Hand-over after the visit to a contract turning shop. They run their own lathes round the clock, do their own repairs, and can't find people for night loading. They want a floor-mounted six-axis robot arm with a gripper that unloads a finished part and loads a blank in one visit to the machine. We expect to sell 300 a year.

What they need:
- Payload 50 kg at the flange, gripper included, with its centre of gravity up to 200 mm ahead of the flange.
- Reach 2050 mm from the base axis to the wrist centre. Machines stand all round it, so the base must turn through a full 360°.
- At least 150°/s on the three main axes and 300°/s at the flange. Repeatability ±0.1 mm.
- First jobs are round blanks of 40 mm diameter. Their own toolroom must be able to fit the gripping faces to new work.
- Flange to ISO 9409-1-100-6-M8, because they own other tools.
- Neither the arm nor a gripped part may drop when power or air fails.
- Floor space 1.1 m by 1.1 m, on concrete that may be drilled. Their truck lifts 900 kg, so everything except the control cabinet must stay below that.
- Coolant mist, chips, 10 to 40 °C.
- The control cabinet is a separate order and supplies 400 V motors. Plant air is 6 bar and never above 8, in an 8 mm hose.

Repairs come out of their own pocket. They want to renew gear lubricant without opening a joint, and to change the tool's hose the same way.

Our build cost should stay near €28,000 without the cabinet. Processes and suppliers are open.

---

**What the stretched arm asks of the shoulder**

The worst case at rest is the arm stretched level with 50 kg held 200 mm ahead of the flange. I set the links at 150 mm offset, 870 mm upper arm, 170 mm rise and 1016 mm forearm. Reach is then 150 + 870 + √(170² + 1016²) = 2050 mm.

With estimated masses, the moments about the shoulder are 42 kg m for the upper arm, 79 for the elbow and hose gear, 64 for forearm and wrist, and 113 for the payload. That makes 298 × 9.81 = 2.9 kN m. The J2 reducer is rated at 3136 N m, so the margin is only about 7%. This number governs the layout.

**Where the motors go**

Three 5 kg motors at the wrist would give the simplest drive. Moving 15 kg out by 1.0 m adds 15 × 9.81 × 1.0 = 147 N m at J2 and uses up most of the margin. So the wrist motors sit over the elbow's axis, where they hardly load J3, and concentric shafts carry their power forward.

A parallel link would put the J3 motor at the shoulder. That relieves J2 of 13.8 × 9.81 × 0.98 = 133 N m, or under 5%, but brings rods and pivots that the owner must maintain. I keep a plain serial arm.

**Holding it to the floor**

A free-standing plate is tempting. Against J2's 7840 N m peak, with 0.45 m to its edge, it would need 7840 / (9.81 × 0.45) = 1780 kg. That is twice the truck's limit. A 30 mm steel plate, 950 × 900 mm, is anchored at eight points instead, with eight M20 levelling screws. It is flame-cut S235.

**Torque and speed, axis by axis**

Backlash at the joints would spoil ±0.1 mm, so each axis has a cycloidal reducer. Each motor has a spring-applied brake.

- J1: 4.5 kW through 124.5:1. At low speed the motor offers 22 × 124.5 = 2740 N m; the reducer allows 1960 rated and 4900 peak. With about 560 kg m² stretched out, peak torque would reach full speed in about 0.35 s, if the motor holds it up to that speed.
- J2: 5.5 kW, coaxial, 141:1. The motor offers 4230 N m at low speed and the reducer 3136. Its brake holds 35 × 141 = 4935 N m against the 2.9 kN m load.
- J3: 2.7 kW through 129:1. The load is about 980 N m; the reducer allows 1176.
- J4 and J5: 1 kW each, 115.5:1 and 90:1. Payload and wrist head need about 200 N m; the ratings are 265 and 270.
- J6: 1 kW, 80:1, 235 N m. It carries only the unbalance of the blanks.

Speeds are 175°/s on J1 to J3, 250°/s on J4 and J5, and 355°/s on J6. Of the axes moving alone, J2 is the closest to its motor's limit: 29.17 × 141 = 4113 rpm of 4200.

The J4 main bearing carries the forearm. Its tilting load is about 3.0 kN m at J2's peak, by estimate. I ask for a crossed-roller bearing of 7400 N m static in a case made to order.

**A full turn with a fixed stop**

A fixed peg can't allow 360°, because peg and lug both have width. The J1 stop is therefore a pin that slides 43 mm to either side, and the turret's lug meets it about 1.4° beyond each end. At peak torque it takes 4900 / 0.25 = 19.6 kN. The 30 mm shank sees about 470 MPa at its keeper's upper face and 620 MPa at its root. It will bend in an overrun at speed and is then replaced. Whether it still stops the stretched arm, with 560 × 3.05² / 2 = 2.6 kJ, must be worked out; if not, J1 needs a damper too.

**Links: castings at 300 a year**

Welded links would need cutting, welding and stress relief each time. Die-casting tools for parts this size won't pay back at 300. Sand castings with cored rooms suit the cost aim; they ask for draft and 3 mm of stock on machined faces.

Base and upper arm are of cast iron. Turret and cable duct are of ductile iron, because J2's wall and rear stop take shock: (7840 + 2900) / 0.228 = 47 kN at the buffer. Beyond J3 every kilogram loads the shoulder, so elbow, forearm and wrist housings are of A356. The forearm's neck, 122 outside and 102 inside, sees about 8 MPa at rest.

**Gears without flank grinding**

The motor-side gears run at up to 13 m/s. Quenching after hobbing would distort them and call for ground flanks. I use tempered 42CrMo4, hobbed last on a ground bore and then nitrided, which saves that operation. The small spur train at J6 is loaded harder but runs at 3.5 m/s, so it is of case-hardened 16MnCr5. The six bevel gears are bought ground.

**Through the forearm**

The J5 tube is 28 outside and 16 inside, and the 14 mm J6 shaft runs within it. Unsupported over 0.88 m, that shaft would whirl near 2200 rpm, and it runs at 1900. A bronze bush near mid-span would raise this about fourfold in a rigid tube; the tube flexes too, so I count on about 5000 rpm. Splines let the finished wrist slide onto both shafts.

**Cables inside, tool hose outside**

The motor harness rises through J1 in a liner with 70 mm clear and crosses J3 in one with 47 mm. In the base it has at least a metre of free length for its ±180°.

The tool hose stays outside, where it can be changed. A spring draws back what J4 winds up, with 42 N at rest and 131 N at full stroke. A bought rotary feed-through keeps J6 from winding it at all.

**Two grippers that close without current**

Two bought three-jaw grippers sit back to back on one block. One takes the finished part, J6 turns by 180° and the other loads the blank, all in one visit. Each jaw opens 16 × tan 20° = 5.8 mm. The aluminium jaws have a 36 mm bore, which the toolroom opens to 40.

Valve springs close the grippers without current. A five-litre tank behind a check valve keeps pressure on without supply air. The valves sit in a welded, gasketed box on the elbow.

**Assembly and service**

Centre gears and bearings are pressed onto the reducers' input sleeves on the bench, so no press force passes through the J1 and J3 reducers. The pedestal, upper arm and elbow follow in turn. The J4 drive and the wrist go on as finished units; the bevel gears are shimmed before that. Then come harness, grease, covers and tool. Drilled dots across each joint mark its zero.

**Check against the brief**

- Payload: not shown yet. At rest in the stretched pose J2 has 7% in hand, but only by estimated masses. The final parts must be weighed; if they take up the margin, J2 needs a larger reducer.
- Reach and full turn: met, 2050 mm and ±180°.
- Speed: met at the flange with 355°/s, and on J1 with 175°/s. J2 and J3 are geared for 175°/s too, but lifting the full payload at full stretch and 150°/s takes 2900 × 2.62 = 7.6 kW at J2, above its motor's 5.5 kW rating. At J3 it takes 980 × 2.62 = 2.6 kW before losses, which leaves almost nothing of its motor's 2.7 kW. Those short bursts are to be tested. Before losses they ask 2900 / 141 = 21 N m of J2's motor and 980 / 129 = 7.6 N m of J3's, which peak at 100 and 46 N m at low speed. The tests must show how much of that is left at 25 × 141 = 3525 rpm and 25 × 129 = 3225 rpm. An axis that falls short gets a stronger motor.
- Repeatability: to be tested. Play in J1's spur gears alone gives 0.2 / 125 / 34.86 × 2225 = 0.10 mm at the stretched flange, so the play of all axes must be summed first.
- 40 mm blanks: met if the jaws are bored while 1 mm open, so that some stroke is left to grip with. Only 3.5 mm of jaw then remains before the first screw's counterbore. New work: met, as each jaw comes off with two M6 screws, to be bored or replaced.
- Flange: met, with six M8 on a 100 mm circle and a 63 mm bore.
- Power or air failure: met for the arm, which the brakes hold: J2's as above, J3's with 15 × 129 = 1935 N m against 980, J4's and J5's with at least 5 × 90 = 450 against 200. Missed for the grip: how long the tank keeps its pressure is to be tested, and a hose that breaks beyond the valves would still release the part. The grippers must therefore have closing springs that hold the heaviest part without any air, even while the arm stops from full speed. To size them I need that part's weight and length from the shop, and have to work out the hardest stop at the jaws. The air must still open the jaws against them, and their added weight counts toward the 50 kg.
- Floor space: met, 950 × 900 mm.
- Mass: met, under 800 kg by estimate.
- Mist, chips and temperature: to be tested.
- 400 V and plant air: met. Motors are 400 V, the inlet takes an 8 mm hose, and the tank is rated at 16 bar with an 8 bar safety valve. The grippers work at 6 bar and are ordered to bear 8, the most that the plant's air can reach.
- Gear lubricant: met. All seven grease rooms have an inlet and an outlet; J2's inlet lies under the turret's hood, which lifts off after four screws. The steady bush and splines are greased only at assembly.
- Tool hose: met; it comes off at its clamps, its plug and the valve box, with no joint opened.
- Cost: not costed. Quotes and assembly hours must be summed against the €28,000 before release. Sand castings, unground spur gear flanks and one motor type for all three wrist axes serve it.

Still open: the hose bends at 40 to 55 mm radius in places where 77 is advised, and the inner harness twists over short lengths, so both are wearing parts. The hose's holders must be moved until it keeps to 77 mm, and the harness's life in twist be tested. The rubber buffers at J2, J3 and J5 suit slow overruns only, so a safe stop from full speed is missed on these axes. That I can't leave so, with a loaded arm behind them: dampers must replace them. Still to be worked out are each axis's energy at full speed, the push of motor and load on top of it, the stroke and force that follow, lugs that bear this force, and the travel it may cost. The J2 reducer's 125 mm length and the J4 bearing's rating must be agreed with the supplier.

I haven't yet put the gripper springs or the dampers into the model that follows. Both hold up its release, for safety.

design.py (build123d, millimetres) builds the pieces and their assembly, and ends with product, the parts list, where each made piece names the folder of its shop programs. Its other words: bodies: what moves as one, the first standing still; joins: how the copies of a body hold; joints: a tree, each at 0 in the pose drawn; stops: copies that meet at the end of a range; loops: pins that close a linkage; couples: gears, screws, belts and cables; springs: their two ends; order: each copy with the way it comes from, and how far; show: about six seconds of the product at work; stands: false if it is held, hung or bolted down; mounted: what a wall, door or bench holds; yearly: how many are made in a year; spec: the ratings, loads, sizes and flows of such a product; drives: what moves each axis; tools: tool points with their payload; harnesses: wires and cables with their ends, holds and runs, cut to length; tolerances: datums, sizes and fits that matter, by piece. Part 1 of 7:

FILE: design.py
"""Six-axis machine-tending robot, 50 kg payload and 2050 mm reach, with floor plate, hose pack and double gripper."""

import math
from dataclasses import dataclass, field
from functools import cache

from build123d import *


# Each link has a frame of its own: X forward, Y to the robot's left, Z up.
# A feature lies on a side ("+Y"), at a level along that axis, and at spots in the other two coordinates.
PITCH = {3: 0.5, 4: 0.7, 5: 0.8, 6: 1.0, 8: 1.25, 10: 1.5, 12: 1.75, 16: 2.0, 20: 2.5}
FINE_PITCH = 1.5
CLEARANCE = {3: 3.4, 4: 4.5, 5: 5.5, 6: 6.6, 8: 9, 10: 11, 12: 13.5, 16: 17.5, 20: 24}
HEAD = {3: 5.5, 4: 7, 5: 8.5, 6: 10, 8: 13, 10: 16, 12: 18, 16: 24, 20: 30}  # ISO 4762
HEX_KEY = {3: 2.5, 4: 3, 5: 4, 6: 5, 8: 6, 10: 8, 12: 10, 16: 14, 20: 17}
STOCK = 3  # on cast faces that are machined
DRAFT = 1.2
LEAN = 0.02  # the draft of a facet, as a slope
LEAD_IN = 0.6
EDGE_BREAK, CAST_CHAMFER = 0.4, 1  # round the machined faces that a hand meets: milled, or cast on and left standing by the cut
TIGHT = 0.03  # press fits, on the shaft
BEARING_TIGHT = 0.01  # ground k5 journals and M6 seats in steel; twice that in the N7 seats in aluminium
SLIP = 0.02  # pinions on their motors, and each bearing's other ring, which floats or is bonded with retaining compound
MITRE_TIGHT = 0.01  # the cross shaft's inner mitre; the other two slide on and are screwed
PILOT_PLAY, LARGE_PILOT_PLAY = 0.04, 0.14  # H7/g6 and H8/f7, off the spigot
DRILL_POINT, LONG_DRILL_POINT = 140, 118
TOOLING = 6.6  # the holes by which castings are screwed to their fixtures


def polar(radius, angle, centre=(0, 0)):
    return (centre[0] + radius * math.cos(math.radians(angle)), centre[1] + radius * math.sin(math.radians(angle)))


def circle_of(count, diameter, start=0, centre=(0, 0)):
    return [polar(diameter / 2, start + 360 * k / count, centre) for k in range(count)]


def grid_of(firsts, seconds):
    return [(a, b) for a in firsts for b in seconds]


def box_of(a0, a1, b0, b1):
    return [(a0, b0), (a1, b0), (a1, b1), (a0, b1)]


def both_sides(half):
    """An outline from its half, mirrored about the first coordinate's axis."""
    return half + [(a, -b, *radius) for a, b, *radius in reversed(half) if b]


def sign(side):
    return -1 if side[0] == "-" else 1


def point(side, level, spot=(0, 0)):
    xyz = list(spot[:2])
    xyz.insert("XYZ".index(side[-1]), level)
    return Vector(*xyz)


def on(side, level, spot=(0, 0), aim=0):
    """A place whose Z looks out of that side, with its X at the angle aim."""
    return Plane(point(side, level, spot), point(side, 0, polar(1, aim)), point(side, sign(side))).location


@dataclass
class Cut:
    """A machined feature. skim: all above level. pocket: spots are its corners and d its cutter.
    seat: a fitting bore with a lead-in. bore, spotface, drill, ream, tap: round, depth below level."""

    kind: str
    side: str
    level: float
    spots: list = field(default_factory=lambda: [(0, 0)])
    d: float = 0
    depth: float = 0
    through: bool = False
    frame: Location = field(default_factory=Location)
    fine: bool = False
    tip: float = DRILL_POINT

    @property
    def pitch(self):
        return FINE_PITCH if self.fine else PITCH[self.d]

    @property
    def places(self):
        return [self.frame * on(self.side, self.level, spot) for spot in self.spots]


def seat(side, level, d, floor, spot=(0, 0), kind="seat"):
    return Cut(kind, side, level, [spot], d, abs(level - floor))


def bore(side, level, d, floor, spot=(0, 0)):
    return seat(side, level, d, floor, spot, "bore")


@dataclass
class Screws:
    """A set of cap screws: their heads bear at level, and their threads begin after grip."""

    size: int
    length: int
    side: str
    level: float
    grip: float
    spots: list
    frame: Location = field(default_factory=Location)

    @property
    def places(self):
        return self.holes().places

    def holes(self):
        return Cut("drill", self.side, self.level, self.spots, CLEARANCE[self.size], self.grip, True, self.frame)

    def holes_from_behind(self):
        side = ("+" if sign(self.side) < 0 else "-") + self.side[1]
        return Cut("drill", side, self.threads().level, self.spots, CLEARANCE[self.size], self.grip, True, self.frame)

    def seats(self, depth, d=None):
        level = self.level + sign(self.side) * depth
        return Cut("spotface", self.side, level, self.spots, d or math.ceil(HEAD[self.size] + 1), depth, False, self.frame)

    def threads(self, through=0):
        depth = through or math.ceil(self.length - self.grip + 1.5 * PITCH[self.size])
        level = self.level - sign(self.side) * self.grip
        return Cut("tap", self.side, level, self.spots, self.size, depth, bool(through), self.frame)


@dataclass(frozen=True)
class Key:
    """DIN 6885 A. sunk: its depth in the shaft."""

    shaft: float
    width: float
    height: float
    sunk: float
    length: float

    @property
    def floor(self):
        return self.shaft / 2 - self.sunk

    @property
    def roof(self):
        return self.floor + self.height + 0.3


@dataclass(frozen=True)
class Gear:
    """A spur gear: teeth from z = 0 to face, then its hub."""

    module: float
    teeth: int
    face: float
    bore: float
    hub: float
    length: float
    key: Key = None

    @property
    def radius(self):
        return self.module * self.teeth / 2


@dataclass(frozen=True)
class Motor:
    """A flanged servo motor: flange face at z = 0, shaft toward +Z. Sockets: mouth, way out, plug."""

    square: float
    corner: float
    flange: float
    pilot: float
    circle: float
    screw: int
    stator: float
    brake: float
    encoder: float
    rotor: float
    shaft: float
    key: Key
    tap: int
    power: tuple
    signal: tuple


# ---------------------------------------------------------------- axes and pose
SHOULDER = (150, 565)
UPPER_ARM = 870
ELBOW_RISE = 170
FOREARM = 1016
FLANGE = 175
POSE = {"J1": -75, "J2": 14, "J3": 52, "J4": -142.5, "J5": 42, "J6": -28}
RANGE = {"J1": (-180, 180), "J2": (-90, 135), "J3": (-75, 210), "J4": (-360, 360), "J5": (-125, 125), "J6": (-360, 360)}  # J3 against the upper arm

# ---------------------------------------------------------------- drive parts
# The wheels and pinions at the motors run at up to 13 m/s and want grade 7, so no quench follows their teeth: they are of 42CrMo4 +QT, 300 HB, finish-hobbed on their ground bores and gas-nitrided.
BACKLASH, MITRE_BACKLASH = 0.04, 0.02  # of a module, on each gear
LARGE_KEY = Key(32, 10, 8, 5, 40)
J3_KEY = Key(24, 8, 7, 4, 32)
SMALL_KEY = Key(14, 5, 5, 3, 20)
J1_SLEEVE_KEY = Key(100, 10, 6, 3.5, 20)
J3_SLEEVE_KEY = Key(75, 8, 5, 3, 16)
J4_SLEEVE_KEY = Key(50, 6, 4, 2.2, 14)
TUBE_KEY = Key(25, 6, 4, 2.2, 14)
TUBE_TAIL_KEY = Key(24, 6, 4, 2.2, 14)
SHAFT_KEY = Key(12, 4, 4, 2.5, 8)
SMALL_MITRE_KEY = Key(12, 4, 4, 2.5, 14)

# The centre gears' hubs are the shoulders that bearings 6820 and 6815 ask for, and the keyways run out open through them
J1_WHEEL = Gear(2.5, 100, 22, 100, 105, 25, J1_SLEEVE_KEY)
J1_PINION = Gear(2.5, 28, 26, 32, 50, 56, LARGE_KEY)
J3_WHEEL = Gear(2, 88, 18, 75, 79, 20, J3_SLEEVE_KEY)
J3_PINION = Gear(2, 25, 21, 24, 38, 43, J3_KEY)
J1_SPACER, J3_SPACER = 107, 81  # the rings on the centre gears' other side
# The three wheels step down toward the motors, so that each pinion passes the wheels before its own 0.75 clear.
J4_WHEEL = Gear(1.5, 77, 14, 50, 62, 16, J4_SLEEVE_KEY)
J5_WHEEL = Gear(1.5, 72, 14, 24, 36, 16, TUBE_TAIL_KEY)
J6_WHEEL = Gear(1.5, 67, 14, 12, 0, 14, SHAFT_KEY)
J4_PINION = Gear(1.5, 24, 16, 14, 26, 71, SMALL_KEY)
J5_PINION = Gear(1.5, 28, 16, 14, 26, 52, SMALL_KEY)
J6_PINION = Gear(1.5, 26, 16, 14, 26, 32, SMALL_KEY)
WRIST_PAIRS = {"J4": (J4_WHEEL, J4_PINION), "J5": (J5_WHEEL, J5_PINION), "J6": (J6_WHEEL, J6_PINION)}
PINIONS = {"J1": J1_PINION, "J3": J3_PINION, "J4": J4_PINION, "J5": J5_PINION, "J6": J6_PINION}  # their teeth are chamfered, to slide into mesh
LAY_GEAR = Gear(1.5, 24, 10, 11.98, 0, 10, SHAFT_KEY)  # a press fit on a bearing journal
IDLER = Gear(1.5, 52, 10, 28 - BEARING_TIGHT, 0, 10)
LARGE_MITRE = Gear(2.5, 26, 11, 25, 35, 58, TUBE_KEY)  # length: from the cone's apex
SMALL_MITRE = Gear(2, 20, 8, 12, 20, 34, SMALL_MITRE_KEY)
LARGE_JOURNAL, SPLINED_JOURNAL, SMALL_JOURNAL = 41, 45, 27  # from the apex to each mitre's bearing
MITRE_NOSE, SMALL_MITRE_BACK, LARGE_MITRE_BACK = 17, 24, 38  # from the apex to a shaft's end, and to the back of each rim
# Each mitre's thrust goes through a shim, picked for the mounting distance marked on the gear. The pairs are tried dry for 0.08 to 0.1 of backlash before any ring is bonded.
MESH_SHIM = 0.5  # the middle one of 0.1 to 0.9
SHIMS = {"Large mitre shim": (35.05, 38.4), "Small mitre shim": (27, 31.9), "Cross shaft shim": (12.05, 18)}  # the last leaves the cross shaft 0.02 to 0.05 of end play
MITRE_WASHER = (18, 3, 4, 12)  # diameter, thickness, and the countersunk screw that draws a mitre on
# Two lip seals on the ground hubs of the splined mitres and a cap in the small one shut the wrist's grease room; the splines lie behind them.
HUB_SEAL, HUB_SEAL_AT, NEST_SEAL, NEST_SEAL_AT = (35, 42, 4), 59, (20, 26, 4), 40  # from the apex to their backs
SPLINE_CAP, SPLINE_SETBACK = (14, 4), 6
RELIEF, END_FLOAT = 1, 0.5  # behind an inner ring, and behind the outer ring that isn't located
TUBE_SPLINE, SHAFT_SPLINE = (1, 23), (0.5, 24)  # module and teeth of the involute splines that the wrist slides onto
TUBE_NECK, SHAFT_NECK = (20.2, 12), (10.5, 9)  # the hob's run-out behind them
SPLINE_STAGGER = 5  # the inner spline meets its gear so much later
SPLINE_BELL = TUBE_NECK[1] - 0.6  # a plain mouth on the large gear centres the tube by its tips before the teeth meet
NEEDLE_BEARING = (12, 16, 10)  # DIN 618 HK 1210
END_WASHERS = {"J1": (40, 6, 10, 30), "J3": (30, 4, 8, 25), "J6": (20, 3, 5, 20)}  # diameter, thickness, and the countersunk screw that draws the pinion on

MOTOR_SHOULDER = 3
J1_MOTOR = Motor(174, 230, 14, 114.3, 200, 12, 160, 45, 40, 96, 58, LARGE_KEY, 10,
                 ((52, 108, -125), (0, 0, 1), "M23 6"), ((16, 108, -200), (0, 0, 1), "M12 8"))
J2_MOTOR = Motor(174, 230, 14, 114.3, 200, 12, 190, 45, 40, 96, 58, LARGE_KEY, 10,
                 ((116, 56, -152), (0, 0, 1), "M40 6"), ((108, 16, -230), (0, 0, 1), "M12 8"))
J3_MOTOR = Motor(130, 165, 11, 110, 145, 8, 155, 35, 35, 72, 45, J3_KEY, 8,
                 ((79, 0, -135), (1, 0, 0), "M23 6"), ((62, 0, -205), (1, 0, 0), "M12 8"))
WRIST_MOTOR = Motor(90, 118, 8, 80, 100, 6, 112, 28, 25, 48, 30, SMALL_KEY, 5,
                    ((37, 18, -150), (0, 0, -1), "M17 6"), ((6, -6, -177), (0, 0, -1), "M12 8"))
RATIO = {"J1": 34.86, "J2": 141, "J3": 36.75, "J4": 36, "J5": 35, "J6": 31}  # of the reducers alone
BEARINGS = {"6820": (100, 125, 13), "6815": (75, 95, 10), "6807": (35, 47, 7), "6805": (25, 37, 7), "6804": (20, 32, 7), "6001": (12, 28, 8)}
O_RING_CORD, O_RING_GROOVE = 2, (2.8, 1.55)
GASKET, GASKET_FITTED = 1, 0.8
DOWEL, DOWEL_OUT = 8, 8  # the clocking pin in a reducer's face
DOWEL_IN, DIAMOND = 10, [(3, 0), (0, 6), (-3, 0), (0, -6)]  # a diamond pin clocks a piece and leaves its centring to the spigot
SMALL_DOWEL, SMALL_DOWEL_IN, SMALL_DOWEL_HOLE = 6, 9, 10  # ISO 2338 6 x 16
BLANK = 8  # ISO 4026 M8 x 8, flush in holes that aren't used

# ---------------------------------------------------------------- floor plate and base
PLATE = 30
PLATE_CHAMFER = 1.5  # more than the flame cut strays
PLATE_OUTLINE, PLATE_CORNER = both_sides([(475, 190), (190, 450), (-190, 450), (-475, 190)]), 15
ANCHORS, ANCHOR_HOLE, ANCHOR_SINK = circle_of(8, 830, 22.5), 18, 36
LEVELLERS, LEVELLER = circle_of(8, 756, 22.5), 20
FOOT, FOOT_SPOT, WASHER = 20, 42, (21, 37, 3)  # ISO 7089 M20
BASE_FRONT, BASE_REAR, BASE_SIDE, BASE_TOP, BASE_CEILING = 230, -320, 258, 183, 153
BASE_SOLE = box_of(-238, BASE_FRONT, -BASE_SIDE, BASE_SIDE)
BASE_CROSS = both_sides([(228, 150, 14), (155, 150, 22), (155, 256, 14), (-135, 256, 14), (-135, 160, 22), (-300, 160, 14)])
BASE_ROOM = both_sides([(210, 132, 12), (137, 132, 30), (137, 185, 12), (-117, 185, 12), (-117, 142, 30), (-300, 142, 12)])
BASE_SHOULDER, BASE_DRUM = 150, 360
BASE_NOSE = [((227, 0, 0), (1, 0, LEAN)), ((0, 149, 0), (0, 1, LEAN)), ((0, -149, 0), (0, -1, LEAN)), ((0, 0, 172), (0, 0, 1)),
             ((0, 0, 0), (-1, 0, 0)), ((0, 0, 100), (0, 0, -1))]  # facets: a point and the outward direction
BASE_TAIL = both_sides([(-STOCK, 166), (150, 162, 10), (193, 112, 10)])  # (z, y)
BASE_TAIL_TOP = 190
BASE_NOTCH = [((0, 258, 106), (0, -0.6, -1)), ((28, 258, 106), (0.85, -0.6, -1)), ((-18, 258, 106), (-0.85, -0.6, -1)),
              ((0, 184, 0), (0, -1, 0)), ((0, 290, 0), (0, 1, 0)), ((0, 0, 200), (0, 0, 1))]
BASE_WINDOW = box_of(-136, 136, 24, 136)
BASE_WINGS, BASE_WING_TOP = box_of(-105, 125, -238, 238), 92  # cored out under the lifting eyes
EYE_HOLES = grid_of((-106, 124), (-219, 219))
BASE_SCREWS = Screws(20, 50, "+Z", FOOT + WASHER[2], FOOT + WASHER[2], grid_of((-192, 195), (-205, 205)))
PANEL, PANEL_OUTLINE = 4, box_of(-156, 156, 8, 152)
PANEL_BACK = BASE_REAR - GASKET_FITTED
PANEL_FACE = PANEL_BACK - PANEL
PANEL_SCREWS = Screws(6, 12, "-X", PANEL_FACE, PANEL + GASKET_FITTED, grid_of((-146, 0, 146), (16, 144)))
PANEL_SOCKETS, PANEL_SOCKET = [(32, 80), (-26, 80)], (43, 93)  # heavy-duty connector, size 16 B: holes 32 x 103
PANEL_AIR, PANEL_IO = (105, 112), (105, 65)
BATTERY, BATTERY_BOX = (-95, 80), (70, 70, 140)
SOCKET_SCREWS = Screws(4, 8, "+Z", 4, 4, grid_of((-16, 16), (-51.5, 51.5)))
BATTERY_SCREWS = Screws(4, 8, "+Z", 4, 4, grid_of((-28, 28), (-42, 42)))
EARTH_STUD, EARTH_NUT, LUG = (78, 45), 4.7, 1  # a ring lug lies between two nuts here, and under the screw's head in base and arm
EARTH_BOSS, EARTH_BOSS_FACE = box_of(110, 146, 27, 49), -282  # behind the panel, and kept free of paint
BASE_EARTH = Screws(6, 12, "-X", EARTH_BOSS_FACE - LUG, LUG, [(121, 38)])
RATING_PLATE, RATING_PLATE_AT = (70, 50, 1), (-200, 97)
DECK_HOLES, FOOT_HOLES = [polar(118, a) for a in (60, 140, 220, 300)], grid_of((-160, 172), (-240, 240))  # for the fixtures
BASE_PINS, BASE_PIN = FOOT_HOLES[::2], (12, 40)  # two of these are reamed with the floor plate
STOP_AT, STOP_TRAVEL, STOP_PIN, STOP_FOOT, STOP_TOP = -250, 43, 30, (70, 20), 284
STOP_SLEEVE = (STOP_PIN - 1, 38, 22)  # stretched onto the pin
KEEPER, KEEPER_OUTLINE = 20, box_of(STOP_AT - 60, STOP_AT + 60, -84, 84)
KEEPER_SCREWS = Screws(12, 45, "+Z", BASE_TAIL_TOP + KEEPER, KEEPER, grid_of((STOP_AT - 47, STOP_AT + 47), (-52, 52)))

# ---------------------------------------------------------------- J1
J1_RING, J1_PILOT, J1_CARRIER, J1_SPIGOT = 335, 284, 270, 200
TURRET_SOLE = 262
J1_CARRIER_TOP, J1_GEAR_AT, J1_BEARING_AT, J1_SEAL_AT = 283, 288, 313, 327
J1_SEAL = (85, 110, 12)  # DIN 3760
J1_PIPE = (86, 76, BASE_CEILING + 2, BASE_TOP - 6, 322, 344)  # tube, bore, start, shoulder, seal track, end
SEAL_LEAD = (4.5, 6)  # the lead-in of DIN 3760: so much less across, on this length
LINER, LINER_LIP = 3, 2
J1_MOTOR_ANGLE = 225
J1_MOTOR_AT = polar(J1_WHEEL.radius + J1_PINION.radius, J1_MOTOR_ANGLE)
J1_CARRIER_SCREWS = Screws(16, 50, "-Z", BASE_CEILING + 2, 28, circle_of(9, 236))
J1_CASE_SCREWS = Screws(12, 45, "-Z", TURRET_SOLE - 25, 25, circle_of(12, 310, J1_MOTOR_ANGLE)[1:])
J1_CARRIER_PIN, J1_CASE_PIN = polar(118, 20), polar(155, 0)

# ---------------------------------------------------------------- turret, hood and duct
DECK, DECK_PAD, HOOD_SEAM = 343, 345, 430
TURRET_DRUM = [(0, TURRET_SOLE - STOCK), (198, TURRET_SOLE - STOCK), (200, 274), (190, 280), (178, DECK), (0, DECK)]
TURRET_LUG, TURRET_LUG_TOP = both_sides([(170, 48), (225, 18), (270, 18)]), 314
MARK_PAD = [(-120, 95), (-158, 112), (-128, 146), (-95, 120)]
WALL_RIGHT, WALL_LEFT, WALL_RADIUS = -42, 10, 172
WALL_FOOT = [(48, 320), (176, 320), (290, 470), (60, 705), (-22, 640), (-22, 490), (58, 410, 40), (58, 366, 40), (48, 346, 4)]
WALL_HAUNCHES = [(56, 102, [(-36, 335), (-36, 424), (-112, 344), (-112, 335)]), (60, 150, [(4, 335), (4, 392), (56, 344), (56, 335)])]  # from, to, (y, z)
WALL_BOSS = polar(WALL_RADIUS - 2, 120, SHOULDER)
HOOD_WALL = 6
HOOD_SIDES = [((-335, 0), (-1, 0)), ((-335, -112), (-0.55, -0.83)), ((0, -332), (0, -1)), ((262, -285), (1, -1)), ((262, 0), (1, 0))]
HOOD = [*(((*p, HOOD_SEAM), (*n, LEAN)) for p, n in HOOD_SIDES), ((0, WALL_LEFT + 2, DECK), (0, 1, LEAN)),
        ((-110, 0, 690), (0.06, 0, 1)), ((-118, 10, 609), (-0.125, 0.5, 1)), ((0, -175, 690), (0, -0.2, 1)),
        ((-335, -100, 622), (-0.3, -0.36, 1)), ((-335, -100, 620), (-0.22, 0, 1)), ((262, 0, 660), (0.7, 0, 1)), ((0, 0, 300), (0, 0, -1))]
HOOD_HEM = [(-350, HOOD_SEAM + 1), (-320, HOOD_SEAM + 1), (-222, DECK + 4), (-58, DECK + 4), (-58, 415), (-25, 440), (-25, 720), (300, 720), (300, 280), (-350, 280)]
BOWL = [*(((*p, HOOD_SEAM), (*n, -LEAN)) for p, n in HOOD_SIDES), ((0, WALL_LEFT, HOOD_SEAM), (0, 1, -LEAN)),
        ((-335, 0, 398), (-0.8, 0, -1)), ((0, -332, 410), (0, -0.9, -1)), ((262, 0, 408), (1.1, 0, -1)), ((0, 0, 312), (0, 0, -1)), ((0, 0, 470), (0, 0, 1))]
BOWL_ROOM = [*(((*p, HOOD_SEAM), (*n, -LEAN)) for p, n in HOOD_SIDES), ((0, 60, 0), (0, 1, 0)),
             ((-335, 0, 423), (-0.85, 0, -1)), ((0, -332, 416), (0, -0.9, -1)), ((262, 0, 414), (1.1, 0, -1)), ((0, 0, DECK - 10), (0, 0, -1)), ((0, 0, 500), (0, 0, 1))]
BOWL_WALL, DRAIN = 10, (120, -190)
HOOD_LUG = 30
HOOD_BLANKS = Cut("tap", "+Z", 0, [(70 - 87 * k, 0) for k in range(4)], BLANK, HOOD_WALL + 1, True, Plane((-118, -26, 627), (1, 0, 0.125), (-0.125, 0.5, 1)).location)
HOOD_REAR_BLANK = Cut("tap", "-X", -333.5, [(-75, 513)], BLANK, HOOD_WALL + 1, True)
HOOD_SCREWS = Screws(8, 25, "+Z", HOOD_SEAM + 12, 12, [(-135, -257), (25, -342), (190, -342), (272, -110)])
J1_MOTOR_SCREWS = Screws(12, 30, "+Z", DECK_PAD + J1_MOTOR.flange, J1_MOTOR.flange, circle_of(4, J1_MOTOR.circle, 0, J1_MOTOR_AT))
J1_OUTLET, J1_OUTLET_BAY = (-156, 44), (-142, 40)
J1_PLUGS = Screws(8, 10, "+Z", DECK, 0, [(113, -60), (100, 72), (38, 118), J1_OUTLET])
DUCT_REAR, DUCT_TOP, DUCT_INNER, DUCT_OUTER, DUCT_CROWN, DUCT_WALL = -115, 406, 255, 296, 320, 7
TOWER_BACK, TOWER_FACE, TOWER_TOP = 14, 54, 592
TOWER = [(DUCT_REAR, DECK_PAD - STOCK), (56, DECK_PAD - STOCK), (56, 415), (-20, 490), (-20, 556), (DUCT_REAR, 556)]
# The duct is of ductile iron, and a solid post runs from under the J2 buffer straight down to the turret's deck
TOWER_POST = -72
TOWER_ROOM = [(TOWER_POST, 353), (-42, 353), (-42, 330), (42, 330), (42, 404), (16, 426), (-42, 426), (-42, 528), (TOWER_POST, 528)]
TOWER_WINDOW = box_of(TOWER_POST + 1, -43, 450, 527)
BUFFER_AT, BUFFER = (-78, 42), (56, 22)
TOWER_HEAD, TOWER_POCKET, TOWER_POCKET_FLOOR = box_of(-110, -46, TOWER_BACK, TOWER_FACE + 3), box_of(-97, -59, 560, 576), 50
LEG_FRONT = 14
LEG_WINDOW = box_of(-96, -5, 78, 222)
DUCT_OUTLINE = [(DUCT_REAR, DECK_PAD + 1, 10), (32, DECK_PAD + 1, 25), (208, 530, 60), (208, 628, 52), (112, 628, 30), (-48, 462, 25), (-66, DUCT_TOP, 10), (DUCT_REAR, DUCT_TOP, 10)]
DUCT_ROOM = [(-100, 360, 8), (25, 360, 20), (194, 537, 50), (194, 613, 42), (119, 613, 20), (-35, 453, 30), (-55, 392, 12), (-100, 392, 8)]
J2_LINER = (82, 218, DUCT_INNER + DUCT_WALL - 2)  # bore, start and end: it guards the harness from the duct into the arm
DUCT_SCREWS = Screws(8, 20, "+Z", DECK_PAD + 7, 7, grid_of((-82, -19), (92, 140)))
DUCT_COVER_SCREWS = Screws(6, 20, "+Y", DUCT_OUTER + 9, 9, [(-107, 355), (-53, 422), (22, 523), (104, 609), (201, 566), (95, 422)])
LID = 3
SEALED_LID = LID + GASKET_FITTED
LEG_LID = box_of(DUCT_REAR + 3, LEG_FRONT - 3, 72, 240)
LEG_LID_SCREWS = Screws(6, 12, "+Z", DUCT_TOP + SEALED_LID, SEALED_LID, grid_of((-104, 3), (88, 190)))
TOWER_LID = box_of(DUCT_REAR + 3, -23, 428, 552)
TOWER_LID_SCREWS = Screws(6, 12, "+Y", TOWER_FACE + LID, LID, [(-104, 438), (-31, 438), (-104, 543), (-31, 543)])

# ---------------------------------------------------------------- J2
J2_RING, J2_PILOT, J2_CARRIER = 325, 284, 245
J2_BACK, J2_CASE_LENGTH, J2_LENGTH, HUB_FACE = -15, 101, 125, 50  # the arm's hub reaches over the reducer's case
J2_CASE_FRONT, HUB_FLOOR = J2_BACK + J2_CASE_LENGTH, J2_BACK + J2_LENGTH
HUB_SKIRT, HUB_STEP, HUB_WEB = J2_PILOT + 3, J2_CASE_FRONT + 2, HUB_FLOOR + 25
J2_CASE_SCREWS = Screws(12, 45, "+Y", WALL_LEFT + 25, 25, circle_of(16, 304, 11.25, SHOULDER))
J2_CARRIER_SCREWS = Screws(16, 50, "+Y", HUB_WEB, 25, [polar(96, 90 + a) for a in (50, 68, 86, 104, 144, 162, 180, 198, 216, 256, 274, 292, 310)])
J2_MOTOR_SCREWS = Screws(12, 30, "-Y", WALL_RIGHT - J2_MOTOR.flange, J2_MOTOR.flange, circle_of(4, J2_MOTOR.circle, 45, SHOULDER))
DRAW_BOLT = Screws(10, 90, "+Y", 90, 90 - WALL_RIGHT - J2_MOTOR.shaft, [(0, 0)])  # holds the input gear on the motor shaft
J2_PLUGS = Screws(8, 10, "-Y", WALL_RIGHT + 1, 0, [polar(110, a, SHOULDER) for a in (180, 270)])
J2_CASE_PIN, J2_CARRIER_PIN = polar(153, -90, SHOULDER), polar(96, 90)

# ---------------------------------------------------------------- upper arm
ARM_PARTING, ARM_CORNER = 148, 13
ARM_ROWS = [  # evenly from J2 to J3: half width, inner face, step, half width of the cable channel, outer face
    (158, 78, 162, 68, 232), (146, 78, 163, 70, 232), (127, 84, 167, 71, 232), (111, 106, 175, 72, 232),
    (100, 123, 183, 75, 230), (95, 128, 189, 78, 227), (93, 128, 192, 82, 224), (94, 127, 190, 86, 221),
    (101, 124, 186, 94, 214), (104, 122, 184, 98, 210), (104, 122, 184, 98, 210)]
ARM_ROOM_ROWS = [  # z, then as above
    (136, 118, 108, 152, 58, 220), (238, 103, 112, 162, 60, 221), (340, 90, 134, 173, 63, 220), (442, 84, 138, 179, 67, 217),
    (544, 83, 138, 182, 72, 213), (646, 86, 138, 180, 78, 208), (748, 92, 145, 174, 82, 196), (870, 93, 148, 174, 82, 194)]
HUB = 312
SKIRT_NOTCH = [(HUB_FACE - 5, -70), (HUB_STEP - STOCK, -94, 12), (HUB_STEP - STOCK, -170), (HUB_FACE - 5, -170)]  # (y, z): the skirt is open underneath
RECESS_INNER, RECESS_OUTER, RECESS_NECK, RECESS_RIB, RIB_ANGLE = 78, 120, 100, 14, 124
ARM_MOUTH, ARM_THROAT, ARM_MOUTH_FLOOR = 108, 78, HUB_FLOOR + 20
ARM_LID_AT, ARM_LID, ARM_WINDOW = 235, box_of(-66, 66, 118, 264), box_of(-44, 44, 140, 242)
ARM_LID_SCREWS = Screws(6, 12, "+Y", ARM_LID_AT + SEALED_LID, SEALED_LID, grid_of((-57, 57), (128, 254)))
ARM_EARTH = Screws(5, 10, "+Y", 150 + LUG, LUG, [(30, 202)])
HEAD_FACE, HEAD_FLOOR, HEAD_WEB, HEAD_LID_AT = 120, 126, 146, 213
HEAD_PAD = [(-98, 742, 8), (98, 742, 8), (98, UPPER_ARM + 98, 97), (-98, UPPER_ARM + 98, 97)]
HEAD_LID = [(-98, 800, 20), (-74, 742, 8), (74, 742, 8), (98, 800, 20), *HEAD_PAD[2:]]
HEAD_TAPS = [polar(89, 147, (0, UPPER_ARM)), (-88, 754), (88, 754)]  # for the user's brackets
ARM_TAP, HEAD_EAR, HEAD_EAR_FACE = (28, 82), [(-92, 706), (-128, 750), (-128, 780), (-92, 780)], 123
HEAD_WINDOW = [(-79, 764, 20), (79, 764, 20), (79, UPPER_ARM + 79, 78), (-79, UPPER_ARM + 79, 78)]
HEAD_LID_SCREWS = Screws(6, 12, "+Y", HEAD_LID_AT + SEALED_LID, SEALED_LID, [*(polar(89, a, (0, UPPER_ARM)) for a in (22, 70, 110, 158)), *grid_of((-89, 89), (814,)), *grid_of((-62, 62), (752,))])
J2_LUG, J2_LUG_FACE = box_of(55, 108, 200, 256), 22
# The lug meets a second buffer 1.5 degrees beyond the forward end of J2
FRONT_BUFFER = Pos(SHOULDER[0], 0, SHOULDER[1]) * Rot(0, RANGE["J2"][1] + 1.5, 0) * on("-X", J2_LUG[1][0] + BUFFER[1], (56, 222))
J3_LUG, J3_LUG_FACE = [(-40, 730), (-54, 680), (54, 680), (40, 730)], 100

# ---------------------------------------------------------------- J3
J3_RING, J3_PILOT, J3_CARRIER = 250, 200, 176
J3_SEAT, J3_BACK, J3_GEAR_AT, J3_BEARING_AT, J3_SEAL_AT = 60, 52, 45, 15, 4
J3_SEAL = (60, 80, 8)  # DIN 3760
J3_RELIEF = 87  # the shoulders touch only the outer rings of the centre gear's bearings
J3_PIPE = (61, 53, HEAD_WEB, HEAD_FLOOR, 18, -2)
J3_MOTOR_AT = (J3_WHEEL.radius + J3_PINION.radius, 0)
J3_CASE_SCREWS = Screws(10, 45, "+Y", J3_SEAT + 27, 27, circle_of(12, 226)[1:])
J3_CARRIER_SCREWS = Screws(12, 40, "+Y", HEAD_WEB, 20, circle_of(9, 132, 90))
J3_MOTOR_SCREWS = Screws(8, 25, "-Y", -J3_MOTOR.flange, J3_MOTOR.flange, circle_of(4, J3_MOTOR.circle, 45, J3_MOTOR_AT))
J3_PLUGS = Screws(8, 10, "-Y", -STOCK, 0, [polar(68, a) for a in (145, 190, 235, 280)])
J3_CASE_PIN, J3_CARRIER_PIN = polar(113, 195), polar(66, 110)

# ---------------------------------------------------------------- elbow housing and its covers
ELBOW_LEFT, ELBOW_RIGHT, ELBOW_REAR, ELBOW_TOP, GEARBOX_FRONT, MOTOR_WALL, J4_SEAT = 96, -160, -228, 306, 150, 85, 190
J4_AXIS = (0, ELBOW_RISE)
SEAM_ANGLE = 38
SEAM = Pos(100, 0, 298) * Rot(0, -SEAM_ANGLE, 0)  # the slanted face under the motor cover
ELBOW_BACK = [((ELBOW_REAR, 0, 40), (-1, 0, -0.12)), ((-128, ELBOW_LEFT, 0), (-0.96, 1, 0)), ((0, ELBOW_RIGHT - 20, 0), (0, -1, 0))]
ELBOW_LOWER = [*ELBOW_BACK, ((0, J3_SEAT - 3, 0), (0, 1, 0)), ((202, 0, 0), (1, 0, 0)), ((0, 0, -97), (0, LEAN, -1)),
               ((-215, 0, -48), (-0.4, LEAN, -1)), ((0, 0, 82), (0, LEAN, 1))]
ELBOW_UPPER = [*ELBOW_BACK[1:], ((0, ELBOW_LEFT, 0), (0, 1, 0)), ((GEARBOX_FRONT + 2, 0, 0), (1, 0, 0)), ((0, 0, ELBOW_TOP + STOCK), (0, 0, 1)),
               ((0, ELBOW_LEFT, 108), (0, 1.4, -1)), ((0, 0, 30), (0, 0, -1)), ((-222, 0, 0), (-1, 0, 0)),
               ((88, ELBOW_LEFT, 262), (0.75, 1, 0.25)), ((150, 45, 306), (0.25, 1, 0.55))]
ELBOW_SIDE_WINDOW = [(-196, -34), (-90, -78), (183, -78), (183, 68), (-160, 68), (-204, 32)]
ELBOW_BAY = box_of(-142, -STOCK, -20, 330)
ELBOW_LOFT = [(-142, 54), (12, 54), (12, 140), (78, 140), (78, 330), (-142, 330)]
ELBOW_ROOM_BACK = [((-212, 0, 40), (-1, 0, -0.12)), ((-121, 79, 0), (-0.96, 1, 0))]
ELBOW_POCKET = [(-146, 176), (-101, 176), (-101, 243), (-60, 243), (-36, 262), (-14, 262), (-14, 284), (-146, 284)]
ELBOW_GALLERY = [(-196, -34), (-90, -78), (183, -78), (183, 68), (136, 68), (136, 98), (78, 98), (78, 150), (-196, 150)]  # cored round the J3 ring
ELBOW_TUNNEL = box_of(-146, -108, 92, 164)
ELBOW_TUNNEL_BAY = [(-130, 92), (-90, 92), (-90, 126), (-76, 142), (-76, 164), (-130, 164)]  # cores out the block between the tunnel and the gear room
ELBOW_IO, ELBOW_AIR, ELBOW_BULKHEAD = (-127, 146), (-127, 110), 12
ELBOW_LUG, ELBOW_LUG_FACE = [(132, 18), (196, 24), (160, 104), (108, 76)], 117
NOSE_RIB = box_of(112, 180, 120, 140)
ELBOW_RECESS = [((-123, 91, 0), (0.96, -1, 0)), ((-166, 57, 0), (1, -LEAN, 0)), ((0, 14, 0), (0, -1, 0)), ((0, 57, -40), (0, -LEAN, -1)),
                ((-166, 57, 66), (-0.78, -LEAN, 1)), ((-230, 0, 0), (-1, 0, 0)), ((0, 80, 0), (0, 1, 0))]
WRIST_MOTOR_ANGLES = {"J4": 70, "J5": 150, "J6": 230}
WRIST_MOTOR_AT = {axis: polar(sum(gear.radius for gear in WRIST_PAIRS[axis]), angle, J4_AXIS) for axis, angle in WRIST_MOTOR_ANGLES.items()}
WRIST_MOTOR_SCREWS = Screws(6, 20, "-X", MOTOR_WALL - WRIST_MOTOR.flange, WRIST_MOTOR.flange,
                            [spot for at in WRIST_MOTOR_AT.values() for spot in circle_of(4, WRIST_MOTOR.circle, 45, at)])
PINION_ROOM, PINION_LOBE = 52, 68
PINION_BEARING_AT = {axis: MOTOR_WALL + MOTOR_SHOULDER + pinion.length + 2 for axis, pinion in (("J4", J4_PINION), ("J5", J5_PINION))}
COVER_WALL, COVER_FLANGE = 5, 8
MOTOR_COVER = [((-10, 81, 210), (-0.012, 1, 0.016)), ((-10, -145, 210), (-0.012, -1, 0.016)), ((0, 0, 297), (0, 0, 1)), ((-213, 0, 0), (-1, 0, 0)),
               ((-120, 81, 0), (-0.96, 1, 0)), ((-135, 0, 297), (-1, 0, 0.95)), ((-60, 81, 297), (-0.45, 1, 0.55)),
               ((130, 0, 0), (1, 0, 0)), ((0, 0, 0), (0, 0, -1))]
MOTOR_COVER_RIM = [(-2, 80), (-18, 95), (-289, 95), (-414, 0), (-414, -159), (-2, -159)]
MOTOR_COVER_WINDOW = [(-9, 76), (-276, 76), (-391, -10), (-391, -140), (-9, -140)]
SEAM_LIP = [(-66, 56), (-66, 94), (-18, 94), (2, 80), (2, 56)]
MOTOR_COVER_SCREWS = Screws(6, 20, "+Z", COVER_FLANGE, COVER_FLANGE,
                            [(-26, 88), (-80, 88), (-180, 88), (-282, 88), (-345, 41), (-405, -6), (-405, -151), (-235, -152), (-60, -152)], SEAM)
SEAM_BOSS, SEAM_BOSS_DEEP = 16, 22  # inside the rear wall, round the two threads that run out of it at a slant
SIDE_COVER_DEPTH, SIDE_COVER_RIM = 76, 21
SIDE_COVER_SCREWS = Screws(6, 20, "-Y", ELBOW_RIGHT - COVER_FLANGE, COVER_FLANGE, [(-213, 0), (-85, -91), (150, -91), (196, 20), (60, 81), (-130, 81)])

# ---------------------------------------------------------------- J4 and forearm
J4_RING, J4_PILOT, J4_BACK, J4_CASE_FRONT, J4_OUTPUT, J4_SPIGOT = 170, 135, 180, 227, 243, 112
J4_FLANGE, COLLAR_START = 158, J4_CASE_FRONT + 1  # the carrier's flange lies inside the forearm's collar
GEAR_ROOM = 103  # its rear wall
WHEEL_AT = {"J6": 119, "J5": 125, "J4": 158}
J4_CASE_SCREWS = Screws(6, 40, "+X", J4_SEAT + 28, 28, circle_of(12, 152, 22.5))
GEARBOX_PLUGS = [Screws(8, 10, "+Y", J4_RING / 2 + 1, 0, [(164, ELBOW_RISE)]), Screws(8, 10, "+X", GEARBOX_FRONT, 0, [(-68, 102)])]  # inlet and outlet
COLLAR, COLLAR_END = J4_RING, 283
WRIST_FACE, WRIST_FLANGE, WRIST_SPIGOT = -150, 136, 70
FOREARM_END = FOREARM + WRIST_FACE
FOREARM_SKIN = [(0, COLLAR_START - STOCK), (COLLAR / 2 + STOCK, COLLAR_START - STOCK), (COLLAR / 2 + STOCK, COLLAR_END - STOCK - CAST_CHAMFER), (COLLAR / 2 - CAST_CHAMFER, COLLAR_END),
                (61, COLLAR_END, 2), (60, 560, 400), (54, 770, 60), (46, 825, 40), (46, FOREARM_END - 16, 4), (WRIST_FLANGE / 2, FOREARM_END - 16, CAST_CHAMFER),
                (WRIST_FLANGE / 2, FOREARM_END - CAST_CHAMFER), (WRIST_FLANGE / 2 - STOCK - CAST_CHAMFER, FOREARM_END + STOCK), (0, FOREARM_END + STOCK)]
COLLAR_PROFILE = [(COLLAR / 2 - LEAD_IN, COLLAR_START), (COLLAR / 2, COLLAR_START + LEAD_IN), (COLLAR / 2, COLLAR_END + 1)]
FOREARM_ROOM = [(0, 200), (76, 200), (76, J4_OUTPUT - STOCK), (51, J4_OUTPUT - STOCK), (51, 560), (45, 765), (31, 830), (31, 900), (0, 900)]
FOREARM_RIB = both_sides([(745, 50), (FOREARM_END - 15, 66)])
FOREARM_SCREWS = Screws(8, 55, "+X", COLLAR_END, COLLAR_END - J4_OUTPUT, circle_of(12, 142))
WRIST_SCREWS = Screws(8, 30, "-X", WRIST_FACE - 16, 16, [polar(59, a + b) for a in (0, 90, 180, 270) for b in (30, 60)])
J4_CASE_PIN, J4_OUTPUT_PIN, WRIST_PIN = polar(77, 127.5), polar(63, 15), polar(47, 45)
HOSE_PAD_AT, HOSE_PAD = 690, -64
TUBE, TUBE_BORE, SHAFT, JOURNAL, SHIM = 28, 16, 14, 12, 2
STEADY, STEADY_AT = 20, 530
# Two lip seals shut the gear room toward the forearm: one in the J4 carrier, on the J5 tube, and one in that tube's tail, on the J6 shaft
TUBE_SEAL, TUBE_SEAL_AT = (TUBE, 40, 7), J4_OUTPUT + 5  # DIN 3760, and the level of its back
SHAFT_SEAL, SHAFT_SEAL_AT, TUBE_TAIL = (SHAFT, 20, 3), WHEEL_AT["J5"] - 1, WHEEL_AT["J6"] + 1.5
TRACK_UNDER, TRACK_LEAD = 0.1, (0.6, 1)  # their hardened tracks are plunge-ground into the bright stock, within h11; a cone leads each lip on from behind
TUBE_TRACK = (TUBE - TRACK_UNDER, TUBE_SEAL_AT - 10, TUBE_SEAL_AT + 2)  # diameter, start, end
SHAFT_TRACK = (SHAFT - TRACK_UNDER, WHEEL_AT["J6"] + TRACK_LEAD[1], SHAFT_SEAL_AT + 4)

# ---------------------------------------------------------------- wrist
WRIST_RIGHT, WRIST_LEFT, WRIST_BORE, WRIST_ROOM = -52, 40, 72, 79
WRIST_OUTLINE = both_sides([(60, 60, 59), (-28, 60, 45), (-76, 29, 8)])
WRIST_NECK = box_of(-41, 38, -32, 32)
MITRE_ROOM = [(0, WRIST_FACE - 20), (20, WRIST_FACE - 20), (20, -41), (23, -41), (30, -39), (37.5, -32), (37.5, -12), (36, -5), (0, -5)]  # cored 3 clear of the gear
SPACER_SEAT, SPACER_LAND, SPACER_GROOVE = WRIST_FACE + 5, (50, WRIST_FACE + 19), (WRIST_FACE + 12, WRIST_FACE + 15)
SPACER_SCREWS = Screws(4, 14, "-X", SPACER_SEAT - 6, 6, circle_of(4, 59, 45))
WRIST_LID = both_sides([(57, 20), (24, 54), (-26, 54), (-72, 25)])
WRIST_LID_SCREWS = Screws(5, 12, "-Y", WRIST_RIGHT - LID, LID, both_sides([(47, 16), (0, 47), (-62, 20)]))
MITRE_PLUGS = [Screws(8, 10, side, sign(side) * 55, 0, [(-7, -12)]) for side in ("+Z", "-Z")]  # inlet and outlet
WRIST_BUFFER = (14, 6)  # the tilting housing meets one just beyond each end of J5
WRIST_BUFFER_SEATS = [Cut("spotface", side, sign(side) * 33, [(-86, 8)], WRIST_BUFFER[0] + 1, 4.5) for side in ("+Z", "-Z")]
J5_RING, J5_PILOT, J5_CARRIER, J5_SEAT, J5_FRONT = 152, 128, 118, 68, 88
J5_CARRIER_ANGLES, J5_ACCESS = [hand * a for a in (35, 75, 115, 156) for hand in (1, -1)], 42  # at this tilt, holes in the case uncover the screws
J5_CARRIER_SCREWS = Screws(8, 40, "+Y", WRIST_LEFT + 28, 28, [polar(50, a) for a in J5_CARRIER_ANGLES])
J5_CASE_SCREWS = Screws(5, 25, "+Y", J5_SEAT + 14, 14, [polar(70, a) for a in range(24, 337, 24)])
J5_CARRIER_PIN, J5_CASE_PIN = polar(50, 0), polar(70, 180)
IDLER_AT = LAY_GEAR.radius + IDLER.radius
LAY_AT = 2 * IDLER_AT
# The J5 reducer and the J6 mitres lie side by side
TILT_RING, TILT_INNER, TILT_OUTER, TILT_FRONT, GEAR_POCKET = 188, 45, 140, 104, 89
TILT_WEDGE = both_sides([(TILT_FRONT + STOCK, 67), (89, 67), (68, 34)])
TILT_FACE = both_sides([(TILT_OUTER + STOCK, 44, 10), (30, 66, 60), (-66, 66, 65)])
GEAR_LID = 8
GEAR_LID_OUTLINE = both_sides([(TILT_OUTER, 44, 10), (30, 66, 60), (-66, 66, 65)])
GEAR_LID_SCREWS = Screws(6, 20, "+X", TILT_FRONT + GEAR_LID, GEAR_LID, both_sides([(92, 42), (128, 34)]))
GEAR_LID_PINS = [(110, 39), (74, -49)]
J6_INLET, J6_OUTLET = Screws(8, 10, "+X", TILT_FRONT + GEAR_LID, 0, [(84, -24)]), Screws(8, 10, "+Y", 65, 0, [(131, 0)], Rot(195, 0, 0))
ROUND_COVER, ROUND_COVER_RIM, ROUND_COVER_CROWN = 175, 5, 10
ROUND_COVER_SCREWS = Screws(5, 16, "+Y", TILT_OUTER + ROUND_COVER_RIM, ROUND_COVER_RIM, circle_of(8, 164, 22.5))
WRIST_PLUGS = Screws(8, 10, "+Y", TILT_OUTER + ROUND_COVER_CROWN, 0, [polar(48, 125), polar(48, 275), *circle_of(2, 60, 20)])
J6_RING, J6_PILOT, J6_CARRIER, J6_SPIGOT, J6_OUTPUT = 132, 60, 92, 50, 157
J6_SEAT = TILT_FRONT + GEAR_LID
J6_CASE_SCREWS = Screws(6, 50, "+X", TILT_FRONT + 39, 39, [polar(58, a) for a in range(60, 301, 30)])
FLANGE_RIM, FLANGE_BORE, FLANGE_RECESS, FLANGE_CIRCLE, FLANGE_PIN = 125, 63, 7, 100, 8  # ISO 9409-1-100-6-M8
FLANGE_THICK = FLANGE - J6_OUTPUT
J6_PIN_ANGLE = 15
J6_CARRIER_PIN, *FLANGE_SPOTS = circle_of(12, 78, J6_PIN_ANGLE)
FLANGE_SCREWS = Screws(6, 20, "+Z", -8, 10, FLANGE_SPOTS)  # their friction alone holds 850 N m

# ---------------------------------------------------------------- tool; Z out of the flange, X along the stations
NECK, NECK_LENGTH = 125, 88  # the neck holds a rotary feed-through, so that the hose needn't follow J6
FEED_CORE, FEED_RING, FEED_SPAN, FEED_NOSE = 118, 140, (4, 68), NECK_LENGTH + 4
FEED_SOCKET_RADIUS, FEED_SOCKET_ANGLE, FEED_SOCKET_FACE, STAY = 108, 55, 42, 16
FEED_SOCKET = on("-Z", FEED_SOCKET_FACE, polar(FEED_SOCKET_RADIUS, FEED_SOCKET_ANGLE), FEED_SOCKET_ANGLE)
HOSE_PLUG, PLUG_INSERT, PLUG_INSERT_DEEP = 46, [(-17, -17), (17, -17), (17, 10), (10, 17), (-17, 17)], 12  # the cut corner keys it
HOSE_PLUG_SCREWS = Screws(4, 16, "+Z", 6, 6, [(0, -29), (0, 29)])
STAY_SCREWS = Screws(8, 100, "+X", TILT_FRONT + 88, 88, [(72, 49)])
TOOL_BLOCK, TOOL_HALF, TOOL_BORE = 120, 68, 64
TOOL_CENTRE = NECK_LENGTH + TOOL_BLOCK / 2
NECK_SCREWS = Screws(8, 50, "+Z", 37, 37, circle_of(6, FLANGE_CIRCLE, 30))
BLOCK_SCREWS = Screws(8, 70, "+Z", NECK_LENGTH + 55, 55, grid_of((-28, 28), (-42, 42)))
BLOCK_PIN, ADAPTER_PIN = (50, 0), 48
TOOL_PLATE = (30, 86, 2)
TOOL_PLATE_SCREWS = Screws(4, 10, "-Y", -TOOL_BLOCK / 2 - TOOL_PLATE[2], TOOL_PLATE[2], grid_of((-43, 43), (TOOL_CENTRE + 12,)))
ADAPTER, ADAPTER_THICK = 155, 14
ADAPTER_SCREWS = Screws(6, 20, "+Z", 7, 7, circle_of(4, 96, 45))
GRIPPER, GRIPPER_HIGH, PISTON, PISTON_STROKE, WEDGE_ANGLE = 130, 62, 96, 16, 20
WEDGE_PIN = (11, 41)  # radius and height
GRIPPER_SCREWS = Screws(6, 50, "+Z", 39, 39, circle_of(3, 114, 60))
JAW, JAW_BORE, JAW_HIGH, JAW_GAP, JAW_AT = 106, 36, 20, 4, 64
JAW_SCREWS = Screws(6, 20, "+Z", 12, 12, [(28, 0), (44, 0)])
JAW_SLEEVE = (10, 2.5)  # a centring sleeve round each screw takes the gripping force
GRIPPER_PORTS, GRIPPER_SENSOR, PORT_OUT = [(-16, 14), (16, 36)], (0, 24), 72

# ---------------------------------------------------------------- hose pack
TRAY, TRAY_LIP, TRAY_BEND = 4, 24, 4
TRAY_LEFT, TRAY_REAR, TRAY_FRONT = 52, -392, 158
TRAY_OUTLINE = [(TRAY_REAR, ELBOW_RIGHT, 10), (55, ELBOW_RIGHT, 10), (55, -266, 10), (178, -266, 10), (178, -170, 10), (TRAY_FRONT, -150, 10)]
TRAY_SCREWS = Screws(8, 16, "+Z", ELBOW_TOP + TRAY, TRAY, [(132, -80), (132, -135)])
TRAY_REAR_SCREWS = Screws(8, 16, "+Z", ELBOW_TOP + TRAY, TRAY, [(-118, 10), (-118, -122)])
TANK, TANK_AT, TANK_LEFT, TANK_LENGTH, TANK_DOME = 160, (-330, 220), 97, 296, 48
TANK_SCREWS = Screws(8, 16, "+Z", ELBOW_TOP + TRAY, TRAY, grid_of((-372, -272), (15, -110)))
TANK_BOSSES = [(TANK_AT[0], y) for y in (-125, -70)]  # underneath, for drain valve and gauge
HOSE, HOSE_BORE, HOLDER_HIGH, HOLDER, HOLDER_WIDE, HOLDER_FOOT = 39, 29, 46, 72, 40, 8
HOLDER_SCREWS = Screws(6, 16, "+Z", HOLDER_FOOT, HOLDER_FOOT, [(0, -43), (0, 43)])
GUIDE_SCREWS = Screws(6, 20, "+Z", HOLDER_FOOT, HOLDER_FOOT + TRAY, HOLDER_SCREWS.spots)  # through the tray into the housing
CLINCH_NUTS = {6: (8.7, 11, 4)}  # shank, body, height
TRAY_HOLDERS = [(152, -212), (80, -212), (136, -10)]
# A spring on the conduit pushes a collar away from the guide, and so draws back what J4 winds round the forearm: with 42 N at rest and 131 N at full stroke.
SPRING_WIRE, SPRING, SPRING_COILS, SPRING_FREE, SPRING_FITTED, SPRING_ANGLE = 3, 47, 28, 510, 390, 4
SPRING_STROKE, SPRING_DRAWN = 260, 200  # the second at either end of J4
SPRING_SEAT, SPRING_COLLAR = 10, (56, 30)
SPRING_PLACE = Pos(0, 0, HOLDER_HIGH) * Rot(0, 0, -SPRING_ANGLE) * on("-X", SPRING_SEAT - HOLDER_WIDE / 2)
BOX_SHEET, BOX_BEND = 2, 2
BOX_AT, BOX_SIZE, BOX_RIM = (-10, 205), (210, 150, 97), (12, 4)
BOX_SCREWS = Screws(6, 12, "+Z", BOX_SHEET, BOX_SHEET, [(-8, -52), (60, -52), (60, 30)])
BOX_GLAND, BOX_IO, BOX_AIR, BOX_TANK = (0, 52), (-48, 28), (-48, 68), (33, 60)
BOX_EXHAUST, BOX_VENT = (48, 28), (48, 68)  # the valves exhaust through a hose to a silencer outside; the vent lets leaks out
BOX_COVER_SCREWS = Screws(4, 8, "+Z", BOX_SIZE[2] + GASKET_FITTED + BOX_SHEET, GASKET_FITTED + BOX_SHEET,
                          [*grid_of((-99, 0, 99), (-69, 69)), (-99, 0), (99, 0)])
VALVES_AT, VALVES = (-30, 33), (70, 56, 44)
VALVE_STUDS = Screws(4, 15, "+Z", 8, 6, [(-42, 0), (42, 0)])
BOARD_AT, BOARD, STANDOFF = (-54, -33), (70, 56, 1.6), 8
BOARD_SCREWS = Screws(3, 6, "+Z", BOARD[2], BOARD[2], grid_of((-30, 30), (-23, 23)))
BULKHEAD, GLAND = 16, 32  # threads of 1.5 pitch
BLOCK_PORTS = [(30, 0), (-30, 0)]

# ---------------------------------------------------------------- grease ports
# Grease goes in on the motor's side of each main reducer, through it into a gallery in the carrier's face, and out by two crossing holes in the link.
J1_WAY, J2_WAY, J3_WAY, GREASE_WAY = (-15, -86), (68, 326), (39, UPPER_ARM - 8), 8  # where they leave the gallery; J2's by radius and angle
GREASE_PORTS = {
    "J1 outlet": Cut("tap", "-Y", -BASE_DRUM / 2 - 1, [(J1_WAY[0], 166)], 12, 16),
    "J2 outlet": Cut("tap", "+X", 158, [(HUB_FLOOR + 14, 0)], 12, 16, frame=Rot(0, -J2_WAY[1], 0)),
    "J3 outlet": Cut("tap", "+X", 104, [(HEAD_FLOOR + 11, J3_WAY[1])], 8, 11),
    "J3 inlet": Cut("tap", "-Z", -127, [(0, 36)], 8, 34, True, Rot(0, 15, 0))}


def outlet_cuts(axis, side, floor, spot, reach):
    """A port, its passage as far as reach."""
    port = GREASE_PORTS[f"{axis} outlet"]
    level = tuple(port.places[0].position)["XYZ".index(side[1])]
    return [port, Cut("drill", port.side, port.level, port.spots, port.d - 2, abs(port.level - reach) + 3, frame=port.frame, tip=LONG_DRILL_POINT),
            Cut("drill", side, floor, [spot], GREASE_WAY, abs(level - floor) + 3, tip=LONG_DRILL_POINT)]
